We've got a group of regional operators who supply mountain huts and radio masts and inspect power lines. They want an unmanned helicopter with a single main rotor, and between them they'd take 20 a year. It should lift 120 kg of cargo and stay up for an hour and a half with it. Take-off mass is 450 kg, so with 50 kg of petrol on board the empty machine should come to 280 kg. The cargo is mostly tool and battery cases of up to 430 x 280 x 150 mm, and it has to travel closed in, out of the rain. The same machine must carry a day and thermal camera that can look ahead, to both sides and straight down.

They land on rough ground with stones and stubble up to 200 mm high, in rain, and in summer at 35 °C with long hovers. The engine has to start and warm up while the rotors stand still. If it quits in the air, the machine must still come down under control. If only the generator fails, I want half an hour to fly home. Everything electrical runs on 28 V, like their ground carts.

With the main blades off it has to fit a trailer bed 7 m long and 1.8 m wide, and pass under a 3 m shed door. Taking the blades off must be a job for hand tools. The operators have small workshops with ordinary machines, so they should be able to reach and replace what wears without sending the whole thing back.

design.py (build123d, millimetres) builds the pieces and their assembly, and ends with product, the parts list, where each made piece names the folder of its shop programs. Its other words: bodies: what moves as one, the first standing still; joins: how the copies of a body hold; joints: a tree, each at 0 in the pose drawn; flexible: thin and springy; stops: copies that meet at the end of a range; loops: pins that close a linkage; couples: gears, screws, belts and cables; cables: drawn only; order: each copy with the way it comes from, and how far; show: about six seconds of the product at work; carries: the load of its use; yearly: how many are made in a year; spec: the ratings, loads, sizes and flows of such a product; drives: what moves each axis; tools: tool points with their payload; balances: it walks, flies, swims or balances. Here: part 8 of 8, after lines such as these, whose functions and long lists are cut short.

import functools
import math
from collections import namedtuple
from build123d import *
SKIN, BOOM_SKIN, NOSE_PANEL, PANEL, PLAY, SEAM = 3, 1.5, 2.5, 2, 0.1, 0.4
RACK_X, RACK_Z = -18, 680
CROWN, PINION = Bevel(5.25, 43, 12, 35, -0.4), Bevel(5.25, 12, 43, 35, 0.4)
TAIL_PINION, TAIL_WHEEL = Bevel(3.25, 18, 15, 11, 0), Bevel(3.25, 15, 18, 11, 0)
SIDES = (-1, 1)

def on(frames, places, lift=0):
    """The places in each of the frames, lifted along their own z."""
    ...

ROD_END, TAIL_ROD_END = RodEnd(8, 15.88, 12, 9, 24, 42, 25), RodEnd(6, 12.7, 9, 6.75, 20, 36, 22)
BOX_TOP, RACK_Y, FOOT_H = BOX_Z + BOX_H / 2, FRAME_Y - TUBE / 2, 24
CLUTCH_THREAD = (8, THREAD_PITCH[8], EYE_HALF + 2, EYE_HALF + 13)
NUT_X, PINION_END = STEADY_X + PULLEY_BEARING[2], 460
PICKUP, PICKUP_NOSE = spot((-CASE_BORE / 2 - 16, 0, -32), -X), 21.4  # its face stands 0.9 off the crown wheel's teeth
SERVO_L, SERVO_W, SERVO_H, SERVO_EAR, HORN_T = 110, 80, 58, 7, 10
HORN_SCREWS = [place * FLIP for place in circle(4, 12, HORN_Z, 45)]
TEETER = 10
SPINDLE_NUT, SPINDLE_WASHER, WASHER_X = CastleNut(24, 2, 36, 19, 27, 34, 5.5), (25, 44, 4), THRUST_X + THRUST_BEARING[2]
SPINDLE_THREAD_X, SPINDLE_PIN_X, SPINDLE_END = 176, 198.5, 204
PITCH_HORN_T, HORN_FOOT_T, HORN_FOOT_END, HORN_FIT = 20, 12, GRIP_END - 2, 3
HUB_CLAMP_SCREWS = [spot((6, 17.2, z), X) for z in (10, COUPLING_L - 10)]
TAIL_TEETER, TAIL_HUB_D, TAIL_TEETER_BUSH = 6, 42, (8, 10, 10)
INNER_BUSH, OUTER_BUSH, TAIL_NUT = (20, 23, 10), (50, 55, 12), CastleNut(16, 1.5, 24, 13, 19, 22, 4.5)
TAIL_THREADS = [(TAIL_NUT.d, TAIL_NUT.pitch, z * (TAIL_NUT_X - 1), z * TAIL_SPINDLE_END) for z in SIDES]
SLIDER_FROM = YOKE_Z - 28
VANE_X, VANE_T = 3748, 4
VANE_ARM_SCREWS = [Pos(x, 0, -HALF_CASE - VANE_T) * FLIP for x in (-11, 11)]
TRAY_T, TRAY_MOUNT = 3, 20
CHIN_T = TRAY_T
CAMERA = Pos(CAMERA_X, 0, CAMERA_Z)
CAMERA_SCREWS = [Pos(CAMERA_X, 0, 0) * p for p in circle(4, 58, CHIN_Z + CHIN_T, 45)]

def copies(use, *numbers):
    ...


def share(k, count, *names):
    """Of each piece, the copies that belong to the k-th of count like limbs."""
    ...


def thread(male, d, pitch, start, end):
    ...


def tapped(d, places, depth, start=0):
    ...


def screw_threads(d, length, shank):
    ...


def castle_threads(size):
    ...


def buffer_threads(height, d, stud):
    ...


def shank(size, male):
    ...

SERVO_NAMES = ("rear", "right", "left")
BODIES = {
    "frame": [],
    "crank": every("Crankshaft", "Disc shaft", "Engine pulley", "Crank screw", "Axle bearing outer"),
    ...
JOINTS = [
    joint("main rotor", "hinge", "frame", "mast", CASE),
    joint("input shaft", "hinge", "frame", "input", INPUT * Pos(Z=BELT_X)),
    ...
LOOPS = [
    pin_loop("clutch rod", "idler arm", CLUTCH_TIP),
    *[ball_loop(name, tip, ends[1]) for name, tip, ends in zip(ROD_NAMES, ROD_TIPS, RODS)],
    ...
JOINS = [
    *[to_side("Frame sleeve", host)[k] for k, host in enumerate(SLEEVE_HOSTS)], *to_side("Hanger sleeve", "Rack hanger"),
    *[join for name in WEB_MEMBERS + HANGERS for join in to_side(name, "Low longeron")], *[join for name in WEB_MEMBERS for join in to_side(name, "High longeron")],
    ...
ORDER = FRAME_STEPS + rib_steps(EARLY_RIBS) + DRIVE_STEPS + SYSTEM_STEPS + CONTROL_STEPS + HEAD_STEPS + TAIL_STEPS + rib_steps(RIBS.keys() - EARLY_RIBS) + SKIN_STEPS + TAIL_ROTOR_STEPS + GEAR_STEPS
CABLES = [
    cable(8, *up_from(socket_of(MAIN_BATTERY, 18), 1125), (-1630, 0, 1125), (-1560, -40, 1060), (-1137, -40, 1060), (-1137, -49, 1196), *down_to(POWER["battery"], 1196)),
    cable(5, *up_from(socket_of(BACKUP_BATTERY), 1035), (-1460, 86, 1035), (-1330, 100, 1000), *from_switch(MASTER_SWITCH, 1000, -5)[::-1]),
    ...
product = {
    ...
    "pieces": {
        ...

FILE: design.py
        "Belt": {"bought": "V-belt XPA 1522, cogged, matched set", "material": "rubber CR", "finish": "black rubber"},
        "Idler": {"folder": "idler", "material": "aluminium 6061-T6", "finish": "dark grey anodised aluminium"},
        "Idler bearing inner": {"bought": "ball bearing 6004-2RS C3, 20 x 42 x 12", "material": "bearing steel 100Cr6", "finish": "ground steel"},
        "Idler bearing outer": {"bought": "ball bearing 6004-2RS C3, 20 x 42 x 12", "material": "bearing steel 100Cr6", "finish": "ground steel"},
        "Idler spacer": {"folder": "idler_spacer", "material": "aluminium 6061-T6", "finish": "aluminium"},
        "Idler axle": {"folder": "idler_axle", "material": "aluminium 7075-T6", "finish": "aluminium"},
        "Idler bolt": {"bought": "ISO4762 M12x130"},
        "Washer M12": {"bought": "ISO7089 M12"},
        "Idler arm": {"folder": "idler_arm", "material": "aluminium 7075-T6", "finish": "aluminium"},
        "Arm pin": {"folder": "arm_pin", "material": "alloy steel 42CrMo4", "finish": "steel"},
        "Arm washer": {"bought": "large washer ISO 7093 M12, 13 x 37 x 3", "material": "zinc steel", "finish": "steel"},
        "Arm screw": {"bought": "ISO4762 M12x80"},
        "Clutch actuator": {"bought": "linear actuator 28 V, 2500 N, stroke 50, 3 mm/s, self-locking, with disc springs, force switch, limit switches and potentiometer", "material": "aluminium", "finish": "aluminium", "grams": 1050},
        "Clutch actuator rod": {"bought": "linear actuator 28 V, 2500 N, stroke 50, 3 mm/s, self-locking, with disc springs, force switch, limit switches and potentiometer", "material": "stainless steel 304", "finish": "stainless steel", "grams": 150},
        "Clutch pin": {"folder": "clutch_pin", "material": "alloy steel 42CrMo4", "finish": "zinc steel", "threads": [thread(True, *CLUTCH_THREAD)]},
        "Stud washer": {"bought": "ISO7089 M8"},
        "Bulkhead": {"folder": "bulkhead", "material": "aluminium 6061-T6", "finish": "aluminium"},
        "Screw M10x25": {"bought": "ISO4762 M10x25"},
        "Steady housing": {"folder": "steady_housing", "material": "aluminium 6061-T6", "finish": "aluminium"},
        "Steady sleeve": {"folder": "steady_sleeve", "material": "steel C45", "finish": "blackened steel"},
        "Shaft nut": {"bought": "self-locking shaft nut M30 x 1.5", "material": "steel C45", "finish": "zinc steel", "threads": [thread(False, 30, 1.5, 0, 14)]},
        # Main gearbox
        "Gear case": {"folder": "gear_case", "material": "aluminium 6061-T6", "finish": "aluminium"},
        "Sump": {"folder": "sump", "material": "aluminium 6061-T6", "finish": "aluminium"},
        "Sump seal": {"bought": "ORING 237x1.8", "material": "rubber FKM"},
        "Oil plug": {"bought": "magnetic screw plug M12 with seal", "material": "steel", "finish": "zinc steel", "threads": [thread(True, 12, 1.75, 0, -7)]},
        "Drain plug": {"bought": "magnetic drain plug M12 with seal, chip contact and temperature probe", "material": "steel", "finish": "zinc steel", "grams": 35, "threads": [thread(True, 12, 1.75, 0, -7)]},
        "Filler plug": {"bought": "filler plug M12 with breather and dipstick", "material": "steel", "finish": "zinc steel", "threads": [thread(True, 12, 1.75, 0, -11)]},
        "Speed pickup": {"bought": "Hall gear-tooth sensor M12, 28 V", "material": "stainless steel 304", "finish": "stainless steel", "grams": 35, "threads": [thread(True, 12, 1.75, 0, -PICKUP_NOSE)]},
        "Mast": {"folder": "mast", "material": "alloy steel 42CrMo4", "finish": "nickel"},
        "Mast plug": {"folder": "mast_plug", "material": "aluminium 6061-T6", "finish": "aluminium"},
        "Mast slinger": {"bought": "slinger ring for a 50 mm shaft, 64 x 8, EPDM", "material": "rubber EPDM", "finish": "black rubber"},
        "Crown wheel": {"folder": "crown_wheel", "material": "case-hardening steel 16MnCr5", "finish": "steel"},
        "Crown hub": {"folder": "crown_hub", "material": "alloy steel 42CrMo4", "finish": "steel"},
        "Crown pin": {"bought": "hardened dowel pin ISO 8734 12 m6 x 70", "material": "bearing steel 100Cr6", "finish": "ground steel"},
        "Mast spacer": {"folder": "mast_spacer", "material": "aluminium 6061-T6", "finish": "dark grey anodised aluminium"},
        "Mast bearing cup": {"bought": "tapered roller bearing 30210 J2/Q, 50 x 90 x 21.75", "material": "bearing steel 100Cr6", "finish": "ground steel", "grams": 189},
        "Mast bearing cone": {"bought": "tapered roller bearing 30210 J2/Q, 50 x 90 x 21.75", "material": "bearing steel 100Cr6", "finish": "ground steel", "grams": 351},
        "Pinion shaft": {"folder": "pinion_shaft", "material": "case-hardening steel 16MnCr5", "finish": "steel", "threads": [thread(True, 30, 1.5, -NUT_X - 4, -NUT_X - 18)]},
        "Pinion bearing cup": {"bought": "tapered roller bearing 30207 J2/Q, 35 x 72 x 18.25", "material": "bearing steel 100Cr6", "finish": "ground steel", "grams": 112},
        "Pinion bearing cone": {"bought": "tapered roller bearing 30207 J2/Q, 35 x 72 x 18.25", "material": "bearing steel 100Cr6", "finish": "ground steel", "grams": 208},
        "Pinion cartridge": {"folder": "pinion_cartridge", "material": "aluminium 6061-T6", "finish": "aluminium"},
        "Mesh shim": {"folder": "mesh_shim", "material": "stainless steel 304", "finish": "stainless steel"},
        "Seal sleeve": {"folder": "seal_sleeve", "material": "steel C45", "finish": "ground steel"},
        "Cone spacer": {"folder": "cone_spacer", "material": "steel C45", "finish": "steel"},
        "Shaft seal": {"bought": "radial shaft seal 50 x 72 x 8, FKM", "material": "rubber FKM", "finish": "black rubber", "grams": 28},
        "Deck": {"folder": "deck", "material": "aluminium 6061-T6", "finish": "aluminium"},
        "Deck screw": {"bought": "ISO10642 M6x25"},
        "Deck dowel": {"bought": "ISO2338 6x20"},
        "Tower": {"folder": "tower", "material": "aluminium 6061-T6", "finish": "aluminium"},
        "Tower seal": {"bought": "radial shaft seal 60 x 85 x 8, FKM", "material": "rubber FKM", "finish": "black rubber", "grams": 38},
        "Grease nipple": {"bought": "straight cone-head grease nipple M6 x 1", "material": "zinc steel", "finish": "zinc steel", "grams": 3.1, "threads": [thread(True, 6, 1, 0, -5.5)]},
        "Tower cap": {"folder": "tower_cap", "material": "aluminium 6061-T6", "finish": "aluminium"},
        "Cap shim": {"folder": "cap_shim", "material": "stainless steel 304", "finish": "stainless steel"},
        "Guide tube": {"folder": "guide_tube", "material": "aluminium 7075-T6", "finish": "dark grey anodised aluminium"},
        # Swashplate and controls
        "Servo": {"bought": "rotary servo actuator 28 V, 60 N m, 150 deg/s, brushless, with reduction gear, absolute encoder and CAN", "material": "aluminium", "finish": "black anodised aluminium", "grams": 1350},
        "Servo output": {"bought": "rotary servo actuator 28 V, 60 N m, 150 deg/s, brushless, with reduction gear, absolute encoder and CAN", "material": "steel", "finish": "steel", "grams": 170, "threads": tapped(5, HORN_SCREWS, 7.5, HORN_T)},
        "Screw M6x16": {"bought": "ISO4762 M6x16"},
        "Servo horn": {"folder": "servo_horn", "material": "aluminium 7075-T6", "finish": "aluminium"},
        "Screw M5x16": {"bought": "ISO4762 M5x16"},
        "Servo shelf": {"folder": "servo_shelf", "material": "aluminium 6061-T6", "finish": "aluminium"},
        "Deck strut": {"folder": "deck_strut", "material": "aluminium 6061-T6", "finish": "aluminium"},
        "Rocker deck": {"folder": "rocker_deck", "material": "aluminium 6061-T6", "finish": "aluminium"},
        "Rocker stand": {"folder": "rocker_stand", "material": "aluminium 7075-T6", "finish": "aluminium"},
        "Screw M6x25": {"bought": "ISO4762 M6x25"},
        "Rocker plate": {"folder": "rocker_plate", "material": "aluminium 7075-T6", "finish": "aluminium"},
        "Scissor plate": {"folder": "scissor_plate", "material": "aluminium 7075-T6", "finish": "aluminium"},
        "Beam plate": {"folder": "beam_plate", "material": "aluminium 7075-T6", "finish": "aluminium"},
        "Rear link": {"folder": "rear_link", "material": "aluminium 7075-T6", "finish": "aluminium"},
        "Scissor link": {"folder": "scissor_link", "material": "aluminium 7075-T6", "finish": "aluminium"},
        "Scissor collar": {"folder": "scissor_collar", "material": "aluminium 7075-T6", "finish": "aluminium"},
        "Collar pin": {"bought": "heavy spring pin ISO 8752 8 x 60", "material": "spring steel", "finish": "blackened steel"},
        "Fork sleeve": {"folder": "fork_sleeve", "material": "phosphor bronze", "finish": "bronze"},
        "Screw M8x40": {"bought": "ISO4762 M8x40"},
        "Swash ball": {"folder": "swash_ball", "material": "phosphor bronze", "finish": "bronze"},
        "Fixed ring": {"folder": "fixed_ring", "material": "aluminium 7075-T6", "finish": "aluminium"},
        "Socket cap": {"folder": "socket_cap", "material": "aluminium 7075-T6", "finish": "aluminium"},
        "Socket screw": {"bought": "ISO4762 M4x20"},
        "Swash bearing inner": {"bought": "ball bearing 61820-2RS, 100 x 125 x 13", "material": "bearing steel 100Cr6", "finish": "ground steel", "grams": 108},
        "Swash bearing outer": {"bought": "ball bearing 61820-2RS, 100 x 125 x 13", "material": "bearing steel 100Cr6", "finish": "ground steel", "grams": 202},
        "Turning ring": {"folder": "turning_ring", "material": "aluminium 7075-T6", "finish": "aluminium"},
        "Retainer": {"folder": "retainer", "material": "stainless steel 304", "finish": "stainless steel"},
        "Retainer screw": {"bought": "ISO4762 M4x35"},
        "Rear rod": {"folder": "rear_rod", "material": "aluminium 7075-T6", "finish": "#1c1c1e anodised aluminium"},
        "Servo rod": {"folder": "servo_rod", "material": "aluminium 7075-T6", "finish": "aluminium"},
        "Push rod": {"folder": "push_rod", "material": "aluminium 7075-T6", "finish": "aluminium"},
        "Pitch link": {"folder": "pitch_link", "material": "aluminium 7075-T6", "finish": "aluminium"},
        "Rod end": {"bought": "rod end SAKB 8 F, male M8, 10 kN", "material": "zinc steel", "finish": "zinc steel", "grams": 22, "threads": [shank(ROD_END, True)]},
        "Rod end ball": {"bought": "rod end SAKB 8 F, male M8, 10 kN", "material": "bearing steel", "finish": "chrome", "grams": 10},
        "Jam nut": {"bought": "ISO4035 M8"},
        "Ball spacer": {"folder": "ball_spacer", "material": "stainless steel 420", "finish": "stainless steel"},
        # Rotor head and blades
        "Trunnion": {"folder": "trunnion", "material": "alloy steel 42CrMo4", "finish": "nickel"},
        "Trunnion pin": {"bought": "hardened dowel pin ISO 8734 10 m6 x 80", "material": "bearing steel 100Cr6", "finish": "ground steel"},
        "Bumper": {"folder": "bumper", "material": "acetal (POM)", "finish": "white plastic"},
        "Post bush": {"folder": "post_bush", "material": "phosphor bronze", "finish": "bronze"},
        "Beam post": {"folder": "beam_post", "material": "stainless steel 303", "finish": "stainless steel"},
        "Hub plate": {"folder": "hub_plate", "material": "aluminium 7075-T6", "finish": "#1c1c1e anodised aluminium"},
        "Teeter housing": {"folder": "teeter_housing", "material": "aluminium 7075-T6", "finish": "aluminium"},
        "Teeter bush": {"bought": "wrapped flange bush with PTFE lining, 25 x 28 x 16.5", "material": "bronze", "finish": "bronze"},
        "Hub bolt": {"bought": "close-tolerance socket screw M12 x 40, 12.9, ground shank 20", "material": "steel", "finish": "zinc steel", "threads": screw_threads(12, 40, 20)},
        "Spindle block": {"folder": "spindle_block", "material": "aluminium 7075-T6", "finish": "#1c1c1e anodised aluminium"},
        "Spindle": {"folder": "spindle", "material": "alloy steel 42CrMo4", "finish": "ground steel", "threads": [thread(True, SPINDLE_NUT.d, SPINDLE_NUT.pitch, SPINDLE_THREAD_X, SPINDLE_END)]},
        "Spindle washer": {"bought": "ISO7089 M24"},
        "Spindle nut": {"bought": "castle nut DIN 935 M24 x 2, class 10", "material": "steel", "finish": "zinc steel", "threads": castle_threads(SPINDLE_NUT)},
        "Spindle pin": {"bought": "heavy spring pin ISO 8752 4 x 36", "material": "spring steel", "finish": "blackened steel"},
        "Grip spacer": {"folder": "grip_spacer", "material": "steel C45", "finish": "steel"},
        "Grip bearing cup": {"bought": "tapered roller bearing 30206 J2/Q, 30 x 62 x 17.25", "material": "bearing steel 100Cr6", "finish": "ground steel", "grams": 80},
        "Grip bearing cone": {"bought": "tapered roller bearing 30206 J2/Q, 30 x 62 x 17.25", "material": "bearing steel 100Cr6", "finish": "ground steel", "grams": 150},
        "Thrust bearing cup": {"bought": "tapered roller bearing 31306 J2/Q, 30 x 72 x 20.75", "material": "bearing steel 100Cr6", "finish": "ground steel", "grams": 136},
        "Thrust bearing cone": {"bought": "tapered roller bearing 31306 J2/Q, 30 x 72 x 20.75", "material": "bearing steel 100Cr6", "finish": "ground steel", "grams": 254},
        "Blade grip": {"folder": "blade_grip", "material": "aluminium 7075-T6", "finish": "#1c1c1e anodised aluminium"},
        "Grip seal": {"bought": "radial shaft seal 40 x 62 x 7, NBR", "material": "rubber NBR", "finish": "black rubber", "grams": 20},
        "Grip cap": {"bought": "sealing cap VK 72 x 7, steel cup in NBR", "material": "rubber NBR", "finish": "black rubber", "grams": 38},
        "Blade strap": {"folder": "blade_strap", "material": "aluminium 7075-T6", "finish": "#1c1c1e anodised aluminium"},
        "Strap bolt": {"bought": "close-tolerance socket screw M10 x 130, 12.9, ground shank 110", "material": "steel", "finish": "zinc steel", "threads": screw_threads(10, 130, 110)},
        "Pitch horn": {"folder": "pitch_horn", "material": "aluminium 7075-T6", "finish": "aluminium"},
        "Pitch horn screw": {"bought": "close-tolerance socket screw M8 x 25, 12.9, ground shank 15", "material": "steel", "finish": "zinc steel", "threads": screw_threads(8, 25, HORN_FOOT_T + HORN_FIT)},
        "Blade spar": {"folder": "blade_spar", "material": "aluminium 6061-T6", "finish": "black paint"},
        "Blade skin": {"folder": "blade_skin", "material": "aluminium 6061-T6", "finish": "black paint"},
        "Blade core": {"folder": "blade_core", "material": "foam", "finish": "white plastic"},
        "Upper root pad": {"folder": "upper_root_pad", "material": "aluminium 6061-T6", "finish": "#1c1c1e anodised aluminium"},
        "Lower root pad": {"folder": "lower_root_pad", "material": "aluminium 6061-T6", "finish": "#1c1c1e anodised aluminium"},
        "Blade tip": {"folder": "blade_tip", "material": "PA12", "finish": "#f47b0c plastic"},
        "Blade cap": {"folder": "blade_cap", "material": "aluminium 5052-H32", "finish": "black paint"},
        "Balance screw": {"bought": "ISO4026 M12x12"},
        "Trim tab": {"folder": "trim_tab", "material": "aluminium 5052-H32", "finish": "black paint"},
        "Blade bolt": {"bought": "close-tolerance socket screw M12 x 90, 12.9, ground shank 70", "material": "steel", "finish": "zinc steel", "threads": screw_threads(12, 90, 70)},
        "Lock nut M12": {"bought": "ISO7040 M12"},
        "Pad bolt": {"bought": "close-tolerance socket screw M12 x 65, 12.9, ground shank 44", "material": "steel", "finish": "zinc steel", "threads": screw_threads(12, 65, 44)},
        # Boom and stabiliser
        "Boom tube": {"folder": "boom_tube", "material": "aluminium 6061-T6", "finish": "aluminium"},
        "Boom reducer": {"folder": "boom_reducer", "material": "aluminium 6061-T6", "finish": "aluminium"},
        "Tail tube": {"folder": "tail_tube", "material": "aluminium 6061-T6", "finish": "aluminium"},
        "Boom saddle": {"folder": "boom_saddle", "material": "aluminium 6061-T6", "finish": "aluminium"},
        "Boom cap": {"folder": "boom_cap", "material": "aluminium 6061-T6", "finish": "aluminium"},
        "Boom bolt": {"bought": "ISO4762 M10x90"},
        "Bearing carrier": {"folder": "bearing_carrier", "material": "aluminium 6061-T6", "finish": "aluminium"},
        "Shaft bearing inner": {"bought": "ball bearing 6005-2RS C3, 25 x 47 x 12", "material": "bearing steel 100Cr6", "finish": "ground steel"},
        "Shaft bearing outer": {"bought": "ball bearing 6005-2RS C3, 25 x 47 x 12", "material": "bearing steel 100Cr6", "finish": "ground steel"},
        "Tail drive shaft": {"folder": "tail_drive_shaft", "material": "aluminium 6061-T6", "finish": "aluminium"},
        "Shaft plug": {"folder": "shaft_plug", "material": "alloy steel 42CrMo4", "finish": "zinc steel"},
        "Drive plug": {"folder": "drive_plug", "material": "alloy steel 42CrMo4", "finish": "steel"},
        "Drive pin": {"bought": "heavy spring pin ISO 8752 5 x 24", "material": "spring steel", "finish": "blackened steel"},
        "Coupling key": {"bought": "parallel key DIN 6885 A 6 x 6 x 22", "material": "steel C45", "finish": "steel"},
        "Front coupling": {"bought": "disc coupling with keyed clamp hubs, 22 to 22, bored through, 100 N m rated, 200 N m peak", "material": "aluminium", "finish": "aluminium", "grams": 390, "threads": tapped(5, HUB_CLAMP_SCREWS, 12, 6.5)},
        "Rear coupling": {"bought": "disc coupling, sliding hexagon hub 17 to keyed clamp hub 20, 100 N m rated, 200 N m peak", "material": "aluminium", "finish": "aluminium", "grams": 390, "threads": tapped(5, HUB_CLAMP_SCREWS[1:], 12, 6.5)},
        "Stabiliser rib": {"folder": "stabiliser_rib", "material": "aluminium 6061-T6", "finish": "aluminium"},
        "Stabiliser spar": {"folder": "stabiliser_spar", "material": "aluminium 7075-T6", "finish": "aluminium"},
        "Spar plug": {"folder": "spar_plug", "material": "aluminium 7075-T6", "finish": "aluminium"},
        "Stabiliser root": {"folder": "stabiliser_root", "material": "PA12", "finish": "#2b2c30 plastic"},
        "Stabiliser panel": {"folder": "stabiliser_panel", "material": "PA12", "finish": "#2b2c30 plastic"},
        "Fin rib": {"folder": "fin_rib", "material": "PA12", "finish": "#d4d6d9 plastic"},
        "Fin screw": {"bought": "ISO7380 M6x35", "finish": "stainless steel"},
        "Fin": {"folder": "fin", "material": "PA12", "finish": "#8d9096 plastic"},
        # Tail gearbox and tail rotor
        "Tail case": {"folder": "tail_case", "material": "aluminium 6061-T6", "finish": "aluminium"},
        "Tail cartridge": {"folder": "tail_cartridge", "material": "aluminium 6061-T6", "finish": "aluminium"},
        "Screw M4x16": {"bought": "ISO4762 M4x16"},
        "Tail pinion": {"folder": "tail_pinion", "material": "case-hardening steel 16MnCr5", "finish": "steel"},
        "Tail pinion spacer": {"folder": "tail_pinion_spacer", "material": "aluminium 6061-T6", "finish": "aluminium"},
        "Tail pinion sleeve": {"folder": "tail_pinion_sleeve", "material": "aluminium 6061-T6", "finish": "aluminium"},
        "Tail wheel": {"folder": "tail_wheel", "material": "case-hardening steel 16MnCr5", "finish": "steel"},
        "Wheel key": {"bought": "parallel key DIN 6885 A 5 x 5 x 12", "material": "steel C45", "finish": "steel"},
        "Tail rotor shaft": {"folder": "tail_rotor_shaft", "material": "alloy steel 42CrMo4", "finish": "nickel"},
        "Near cover": {"folder": "near_cover", "material": "aluminium 6061-T6", "finish": "aluminium"},
        "Far cover": {"folder": "far_cover", "material": "aluminium 6061-T6", "finish": "aluminium"},
        "Near bearing inner": {"bought": "ball bearing 6002-2RS C3, 15 x 32 x 9", "material": "bearing steel 100Cr6", "finish": "ground steel"},
        "Near bearing outer": {"bought": "ball bearing 6002-2RS C3, 15 x 32 x 9", "material": "bearing steel 100Cr6", "finish": "ground steel"},
        "Tail seal": {"bought": "radial shaft seal 20 x 35 x 7, NBR", "material": "rubber NBR", "finish": "black rubber", "grams": 8},
        "Pitch slider": {"folder": "pitch_slider", "material": "phosphor bronze", "finish": "bronze"},
        "Slider key": {"bought": "parallel key DIN 6885 A 4 x 4 x 45", "material": "steel C45", "finish": "steel"},
        "Slider bearing inner": {"bought": "ball bearing 61806-2RS, 30 x 42 x 7", "material": "bearing steel 100Cr6", "finish": "ground steel", "grams": 9},
        "Slider bearing outer": {"bought": "ball bearing 61806-2RS, 30 x 42 x 7", "material": "bearing steel 100Cr6", "finish": "ground steel", "grams": 16},
        "Pitch ring": {"folder": "pitch_ring", "material": "aluminium 7075-T6", "finish": "aluminium"},
        "Pitch yoke": {"folder": "pitch_yoke", "material": "aluminium 7075-T6", "finish": "aluminium"},
        "Tail servo": {"bought": "linear servo actuator 28 V, 1000 N, stroke 36, 35 mm/s, brushless, with absolute encoder and CAN", "material": "aluminium", "finish": "aluminium", "grams": 620, "threads": tapped(5, VANE_ARM_SCREWS, 10, VANE_T)},
        "Tail servo rod": {"bought": "linear servo actuator 28 V, 1000 N, stroke 36, 35 mm/s, brushless, with absolute encoder and CAN", "material": "stainless steel 304", "finish": "stainless steel", "grams": 80, "threads": [thread(False, 6, 1, SLIDER_FROM - 3, SLIDER_FROM - 17)]},
        "Tail servo screw": {"bought": "ISO4762 M5x45"},
        "Guide block": {"folder": "guide_block", "material": "aluminium 6061-T6", "finish": "aluminium"},
        "Guide bush": {"bought": "wrapped bush with PTFE lining, 20 x 23 x 20", "material": "bronze", "finish": "bronze"},
        "Guide rod": {"folder": "guide_rod", "material": "alloy steel 42CrMo4", "finish": "nickel"},
        "Tail hub": {"folder": "tail_hub", "material": "alloy steel 42CrMo4", "finish": "nickel", "threads": [thread(True, *size) for size in TAIL_THREADS]},
        "Tail hub pin": {"bought": "hardened dowel pin ISO 8734 8 m6 x 40", "material": "bearing steel 100Cr6", "finish": "ground steel"},
        "Tail set screw": {"bought": "ISO4026 M5x20"},
        "Tail teeter bush": {"bought": "wrapped bush with PTFE lining, 8 x 10 x 10", "material": "bronze", "finish": "bronze"},
        "Tail grip": {"folder": "tail_grip", "material": "aluminium 7075-T6", "finish": "aluminium"},
        "Tail grip bush": {"bought": "wrapped bush with PTFE lining, 20 x 23 x 10", "material": "bronze", "finish": "bronze"},
        "Collar bush": {"bought": "wrapped bush with PTFE lining, 50 x 55 x 12", "material": "bronze", "finish": "bronze"},
        "Tail thrust washer": {"bought": "cylindrical roller thrust bearing 81206, 30 x 52 x 16", "material": "bearing steel 100Cr6", "finish": "ground steel"},
        "Tail thrust cage": {"bought": "cylindrical roller thrust bearing 81206, 30 x 52 x 16", "material": "bearing steel 100Cr6", "finish": "ground steel"},
        "Tail collar": {"folder": "tail_collar", "material": "alloy steel 42CrMo4", "finish": "steel"},
        "Tail spindle nut": {"bought": "castle nut DIN 935 M16 x 1.5, class 10", "material": "steel", "finish": "zinc steel", "threads": castle_threads(TAIL_NUT)},
        "Tail spindle pin": {"bought": "heavy spring pin ISO 8752 4 x 24", "material": "spring steel", "finish": "blackened steel"},
        "Tail fork": {"folder": "tail_fork", "material": "aluminium 7075-T6", "finish": "aluminium"},
        "Tail spar": {"folder": "tail_spar", "material": "aluminium 7075-T6", "finish": "aluminium"},
        "Tail blade": {"folder": "tail_blade", "material": "aluminium 6061-T6", "finish": "black paint"},
        "Tail blade tip": {"folder": "tail_blade_tip", "material": "PA12", "finish": "#f47b0c plastic"},
        "Tail blade cap": {"folder": "tail_blade_cap", "material": "PA12", "finish": "black plastic"},
        "Spar bolt": {"bought": "close-tolerance socket screw M6 x 35, 12.9, ground shank 23", "material": "steel", "finish": "zinc steel", "threads": screw_threads(6, 35, 23)},
        "Spar rivet": {"bought": "RIVET 4x12.2", "finish": "aluminium"},
        "Edge rivet": {"bought": "RIVET 3x2.4", "finish": "aluminium"},
        "Horn eye": {"bought": "rod end SAKB 6 F, male M6, 7 kN", "material": "zinc steel", "finish": "zinc steel", "grams": 12, "threads": [shank(TAIL_ROD_END, True)]},
        "Horn ball": {"bought": "rod end SAKB 6 F, male M6, 7 kN", "material": "bearing steel", "finish": "chrome", "grams": 5},
        "Yoke eye": {"bought": "rod end SIKB 6 F, female M6, 7 kN", "material": "zinc steel", "finish": "zinc steel", "grams": 17, "threads": [shank(TAIL_ROD_END, False)]},
        "Yoke ball": {"bought": "rod end SIKB 6 F, female M6, 7 kN", "material": "bearing steel", "finish": "chrome", "grams": 5},
        "Tail jam nut": {"bought": "ISO4035 M6"},
        "Tail ball spacer": {"folder": "tail_ball_spacer", "material": "stainless steel 420", "finish": "stainless steel"},
        "Vane arm": {"folder": "vane_arm", "material": "aluminium 6061-T6", "finish": "aluminium"},
        "Tail vane": {"folder": "tail_vane", "material": "PA12", "finish": "white plastic"},
        # Tank, avionics and camera
        "Floor": {"folder": "floor", "material": "aluminium 6061-T6", "finish": "aluminium"},
        "Loom grommet": {"bought": "rubber grommet for a 25 mm hole, bore 19, 3 mm panel", "material": "rubber CR", "finish": "black rubber"},
        "Fuel tank": {"folder": "fuel_tank", "material": "HDPE", "finish": "white plastic"},
        "Fuel cap": {"bought": "expanding filler plug 30", "material": "rubber NBR", "finish": "black plastic", "grams": 50},
        "Fuel pump": {"bought": "in-tank fuel pump 28 V 4 A, 3 bar, with strainer, regulator, shut-off valve and level sender", "material": "acetal (POM)", "finish": "black plastic", "grams": 450},
        "Vent valve": {"bought": "tank vent and roll-over valve for a 24 mm grommet, hose 8", "material": "acetal (POM)", "finish": "black plastic", "grams": 25},
        "Pump grommet": {"bought": "rubber grommet for a 30 mm hole, bore 24, 4 mm panel", "material": "rubber NBR", "finish": "black rubber"},
        "Tank band": {"folder": "tank_band", "material": "stainless steel 304", "finish": "stainless steel"},
        "Main battery": {"bought": "LiFePO4 battery 25.6 V 30 Ah with protection and thermistor", "material": "aluminium", "finish": "black plastic", "grams": 7300},
        "Backup battery": {"bought": "LiFePO4 battery 25.6 V 4 Ah with protection and thermistor", "material": "aluminium", "finish": "black plastic", "grams": 1300},
        "Starter relay": {"bought": "sealed starter relay 28 V 150 A with 150 A fuse", "material": "PA6-GF30", "finish": "black plastic", "grams": 250},
        "Navigator": {"bought": "inertial and satellite navigation unit, 28 V 3 W, CAN", "material": "aluminium", "finish": "dark grey anodised aluminium", "grams": 180},
        "Modem": {"bought": "radio modem with aerial, 28 V 20 W", "material": "aluminium", "finish": "dark grey anodised aluminium", "grams": 220},
        "Engine control": {"bought": "engine control unit, 28 V 60 W, with starter and pump outputs, CAN", "material": "aluminium", "finish": "dark grey anodised aluminium", "grams": 420},
        "Device nut": {"bought": "ISO7040 M5"},
        "Stand-off": {"folder": "stand_off", "material": "aluminium 6061-T6", "finish": "aluminium"},
        "Tray mount": {"bought": "rubber buffer mount 20 x 20 M6, stud 18 mm and tapped hole", "material": "zinc steel", "finish": "black rubber", "grams": 20, "threads": buffer_threads(TRAY_MOUNT, 6, 18)},
        "Tray screw": {"bought": "ISO4762 M6x8"},
        "Hood screw": {"bought": "ISO4762 M6x10"},
        "Tray": {"folder": "tray", "material": "aluminium 6061-T6", "finish": "aluminium"},
        "Hood": {"folder": "hood", "material": "PA12", "finish": "#2b2c30 plastic"},
        "Power board": {"folder": "power_board", "material": "FR4", "finish": "green"},
        "Flight board": {"folder": "flight_board", "material": "FR4", "finish": "green"},
        "Board post": {"bought": "hexagon standoff M3 x 10, tapped through", "material": "brass", "finish": "brass", "threads": [thread(False, 3, 0.5, 0, 10)]},
        "Board screw": {"bought": "ISO4762 M3x6"},
        "Toggle switch": {"bought": "two-pole toggle switch 28 V 40 A, bushing M12 x 1", "material": "steel", "finish": "chrome", "grams": 35, "threads": [thread(True, 12, 1, 0, 9)]},
        "Switch nut": {"bought": "panel nut M12 x 1", "material": "brass", "finish": "chrome", "threads": [thread(False, 12, 1, 0, 2.5)]},
        "Chin plate": {"folder": "chin_plate", "material": "aluminium 6061-T6", "finish": "aluminium"},
        "Camera base": {"bought": "two-axis camera gimbal, ball 220, day and thermal cameras, direct motors, encoders and slip ring, 28 V 40 W", "material": "aluminium", "finish": "white paint", "grams": 900, "threads": tapped(5, on(CAMERA.inverse(), CAMERA_SCREWS), 14, CHIN_T)},
        "Camera yoke": {"bought": "two-axis camera gimbal, ball 220, day and thermal cameras, direct motors, encoders and slip ring, 28 V 40 W", "material": "aluminium", "finish": "white paint", "grams": 1000},
        "Camera ball": {"bought": "two-axis camera gimbal, ball 220, day and thermal cameras, direct motors, encoders and slip ring, 28 V 40 W", "material": "aluminium", "finish": "white paint", "grams": 2100},
        "Altimeter": {"bought": "laser altimeter 60 x 34 x 24, 28 V 2 W, CAN", "material": "ABS", "finish": "black plastic", "grams": 70},
        # Skin
        "Chin rib left": {"folder": "chin_rib_left", "material": "PA12", "finish": "#2b2c30 plastic"},
        "Chin rib right": {"folder": "chin_rib_right", "material": "PA12", "finish": "#2b2c30 plastic"},
        "Belly rib left": {"folder": "belly_rib_left", "material": "PA12", "finish": "#2b2c30 plastic"},
        "Belly rib right": {"folder": "belly_rib_right", "material": "PA12", "finish": "#2b2c30 plastic"},
        "Fore rib left": {"folder": "fore_rib_left", "material": "PA12", "finish": "#2b2c30 plastic"},
        "Fore rib right": {"folder": "fore_rib_right", "material": "PA12", "finish": "#2b2c30 plastic"},
        "Middle rib left": {"folder": "middle_rib_left", "material": "PA12", "finish": "#2b2c30 plastic"},
        "Middle rib right": {"folder": "middle_rib_right", "material": "PA12", "finish": "#2b2c30 plastic"},
        "Mast rib left": {"folder": "mast_rib_left", "material": "PA12", "finish": "#2b2c30 plastic"},
        "Mast rib right": {"folder": "mast_rib_right", "material": "PA12", "finish": "#2b2c30 plastic"},
        "Keel rib left": {"folder": "keel_rib_left", "material": "PA12", "finish": "#2b2c30 plastic"},
        "Keel rib right": {"folder": "keel_rib_right", "material": "PA12", "finish": "#2b2c30 plastic"},
        "Scoop rib left": {"folder": "scoop_rib_left", "material": "PA12", "finish": "#2b2c30 plastic"},
        "Scoop rib right": {"folder": "scoop_rib_right", "material": "PA12", "finish": "#2b2c30 plastic"},
        "Tail rib left": {"folder": "tail_rib_left", "material": "PA12", "finish": "#2b2c30 plastic"},
        "Tail rib right": {"folder": "tail_rib_right", "material": "PA12", "finish": "#2b2c30 plastic"},
        "Rib insert": {"bought": "INSERT M6x12"},
        "Skin insert": {"bought": "INSERT M8x13"},
        "Skin bolt": {"bought": "ISO7380 M8x16", "finish": "stainless steel"},
        "Root former": {"folder": "root_former", "material": "PA12", "finish": "#2b2c30 plastic"},
        "Joint former": {"folder": "joint_former", "material": "PA12", "finish": "#2b2c30 plastic"},
        "Middle former": {"folder": "middle_former", "material": "PA12", "finish": "#2b2c30 plastic"},
        "Rear former": {"folder": "rear_former", "material": "PA12", "finish": "#2b2c30 plastic"},
        "Cap strap left": {"folder": "cap_strap_left", "material": "PA12", "finish": "#2b2c30 plastic"},
        "Cap strap right": {"folder": "cap_strap_right", "material": "PA12", "finish": "#2b2c30 plastic"},
        "Fore strip": {"folder": "fore_strip", "material": "aluminium 5052-H32", "finish": "aluminium"},
        "Aft strip": {"folder": "aft_strip", "material": "aluminium 5052-H32", "finish": "aluminium"},
        "Crown prop": {"folder": "crown_prop", "material": "PA12", "finish": "#2b2c30 plastic"},
        "Keel strap": {"folder": "keel_strap", "material": "PA12", "finish": "#2b2c30 plastic"},
        "Flank strap right": {"folder": "flank_strap_right", "material": "PA12", "finish": "#2b2c30 plastic"},
        "Flank strap left": {"folder": "flank_strap_left", "material": "PA12", "finish": "#2b2c30 plastic"},
        "Fore shell left": {"folder": "fore_shell_left", "material": "ASA", "finish": "#f47b0c plastic"},
        "Fore shell right": {"folder": "fore_shell_right", "material": "ASA", "finish": "#f47b0c plastic"},
        "Middle shell left": {"folder": "middle_shell_left", "material": "ASA", "finish": "#f47b0c plastic"},
        "Middle shell right": {"folder": "middle_shell_right", "material": "ASA", "finish": "#f47b0c plastic"},
        "Aft shell left": {"folder": "aft_shell_left", "material": "ASA", "finish": "#f47b0c plastic"},
        "Aft shell right": {"folder": "aft_shell_right", "material": "ASA", "finish": "#f47b0c plastic"},
        "Boom shell left": {"folder": "boom_shell_left", "material": "ASA", "finish": "#f47b0c plastic"},
        "Boom shell right": {"folder": "boom_shell_right", "material": "ASA", "finish": "#f47b0c plastic"},
        "Nose cap": {"folder": "nose_cap", "material": "ASA", "finish": "#f47b0c plastic"},
        "Skin screw": {"bought": "TAPPING 4.8x16", "finish": "stainless steel"},
        "Nose hatch left": {"folder": "nose_hatch_left", "material": "ASA", "finish": "#f47b0c plastic"},
        "Scoop left": {"folder": "scoop_left", "material": "ASA", "finish": "#f47b0c plastic"},
        "Scoop stay left": {"folder": "scoop_stay_left", "material": "PA12", "finish": "#2b2c30 plastic"},
        "Nose hatch right": {"folder": "nose_hatch_right", "material": "ASA", "finish": "#f47b0c plastic"},
        "Scoop right": {"folder": "scoop_right", "material": "ASA", "finish": "#f47b0c plastic"},
        "Scoop stay right": {"folder": "scoop_stay_right", "material": "PA12", "finish": "#2b2c30 plastic"},
        "Engine hatch": {"folder": "engine_hatch", "material": "ASA", "finish": "#f47b0c plastic"},
        "Oil door": {"folder": "oil_door", "material": "PA12", "finish": "#f47b0c plastic"},
        "Filler cup": {"folder": "filler_cup", "material": "PA12", "finish": "#f47b0c plastic"},

        "Neck grommet": {"bought": "rubber grommet for a 60 mm hole, bore 52, 2 mm panel", "material": "rubber NBR", "finish": "black rubber"},
        "Panel nut": {"bought": "headed press-in insert for plastics, M4 x 6, knurled shank for a hole of 6", "material": "brass C360", "finish": "brass", "threads": [thread(False, 4, 0.7, -SKIN, 3)]},
        "Skin grommet": {"bought": "rubber grommet for a 12 mm hole, 12 x 8, 3 mm panel", "material": "rubber", "finish": "black rubber", "flexible": True},
        "Panel screw": {"bought": "ISO7380 M4x8", "finish": "stainless steel"},
        "Top louvre": {"folder": "top_louvre", "material": "PA12", "finish": "#f47b0c plastic"},
        "Upper louvre": {"folder": "upper_louvre", "material": "PA12", "finish": "#f47b0c plastic"},
        "Lower louvre": {"folder": "lower_louvre", "material": "PA12", "finish": "#f47b0c plastic"},
        "Bottom louvre": {"folder": "bottom_louvre", "material": "PA12", "finish": "#f47b0c plastic"},
        "Port ring": {"folder": "port_ring", "material": "PA12", "finish": "#2b2c30 plastic"},
        "Heat shield": {"folder": "heat_shield", "material": "stainless steel 304", "finish": "dark grey paint"},
        "Trim screw": {"bought": "TAPPING 3.5x9.5", "finish": "stainless steel"},
        "Chin pod": {"folder": "chin_pod", "material": "PA12", "finish": "#8d9096 plastic"},
        "Fairing left": {"folder": "fairing_left", "material": "ASA", "finish": "#3a3c42 plastic"},
        "Fairing rib left": {"folder": "fairing_rib_left", "material": "PA12", "finish": "#2b2c30 plastic"},
        "Fairing right": {"folder": "fairing_right", "material": "ASA", "finish": "#3a3c42 plastic"},
        "Fairing rib right": {"folder": "fairing_rib_right", "material": "PA12", "finish": "#2b2c30 plastic"},
        "Fairing foot": {"folder": "fairing_foot", "material": "PA12", "finish": "#2b2c30 plastic"},
        "Front rim": {"folder": "front_rim", "material": "PA12", "finish": "#2b2c30 plastic"},
        "Rear rim": {"folder": "rear_rim", "material": "PA12", "finish": "#2b2c30 plastic"},
        "Fairing rib screw": {"bought": "TAPPING 4.8x25", "finish": "stainless steel"},
    },
    "bodies": BODIES,
    "joins": JOINS,
    "joints": JOINTS,
    "loops": LOOPS,
    "couples": [{"follows": "input shaft", "drive": "main rotor", "ratio": CROWN.teeth / PINION.teeth, "between": ["Pinion shaft-1", "Crown wheel-1"]},
                {"follows": "crankshaft", "drive": "input shaft", "between": ["Engine pulley-1", "Rotor pulley-1"], "belt": "Belt-1"},
                {"follows": "idler", "drive": "input shaft", "between": ["Idler-1", "Rotor pulley-1"], "belt": "Belt-1", "crossed": True},
                {"follows": "tail rotor", "drive": "input shaft", "ratio": -TAIL_PINION.teeth / TAIL_WHEEL.teeth, "between": ["Tail wheel-1", "Tail pinion-1"]}],
    "stops": [{"joint": "teeter", "at": TEETER, "between": ["Spindle block-1", "Bumper-1"]}, {"joint": "teeter", "at": -TEETER, "between": ["Spindle block-2", "Bumper-1"]},
              *[{"joint": "tail teeter", "at": side * TAIL_TEETER, "between": ["Tail hub-1", "Tail rotor shaft-1"]} for side in SIDES]],
    "drives": [{"joint": "main rotor", "by": ["Engine-1", "Crankshaft-1"], "rated": 1100, "peak": 1200, "speed": 3680},
               {"joint": "clutch", "by": ["Clutch actuator-1", "Clutch actuator rod-1"], "rated": 2500, "peak": 2500, "speed": 3, "brake": True},
               *[{"joint": f"{name} servo", "by": share(k, 3, "Servo", "Servo output"), "rated": 60, "peak": 90, "speed": 150} for k, name in enumerate(SERVO_NAMES)],
               {"joint": "tail servo", "by": ["Tail servo-1", "Tail servo rod-1"], "rated": 1000, "peak": 1000, "speed": 35},
               {"joint": "camera pan", "by": ["Camera base-1", "Camera yoke-1"], "rated": 2, "peak": 4, "speed": 60},
               {"joint": "camera tilt", "by": ["Camera yoke-1", "Camera ball-1"], "rated": 2, "peak": 4, "speed": 60}],
    "tools": [{"on": "Rack frame-1", "at": [RACK_X, 0, BOX_TOP], "payload_kg": 120}],
    "carries": [{"on": copies("Rack frame"), "newtons": 1180}],
    "balances": True,
    "cables": CABLES,
    "order": ORDER,
    "show": [{"move": {"main rotor": 180, "rear servo": 10, "right servo": 10, "left servo": -10}, "seconds": 1.2},
             {"move": {"main rotor": 540, "rear servo": -19, "right servo": -19, "left servo": 19, "tail servo": -14, "camera tilt": -60}, "seconds": 1.5, "steady": True},
             {"move": {"main rotor": 900, "rear servo": -26, "right servo": -4, "left servo": 4, "tail servo": 8, "camera pan": 70, "teeter": 3, "tail teeter": 3}, "seconds": 1.5, "steady": True},
             {"move": {"main rotor": 1260, "rear servo": 0, "right servo": 0, "left servo": 0, "tail servo": 0, "camera pan": -40, "camera tilt": 0, "teeter": 0, "tail teeter": 0}, "seconds": 1.8}],
    "spec": {"grams": 280000, "volts": 28},
}
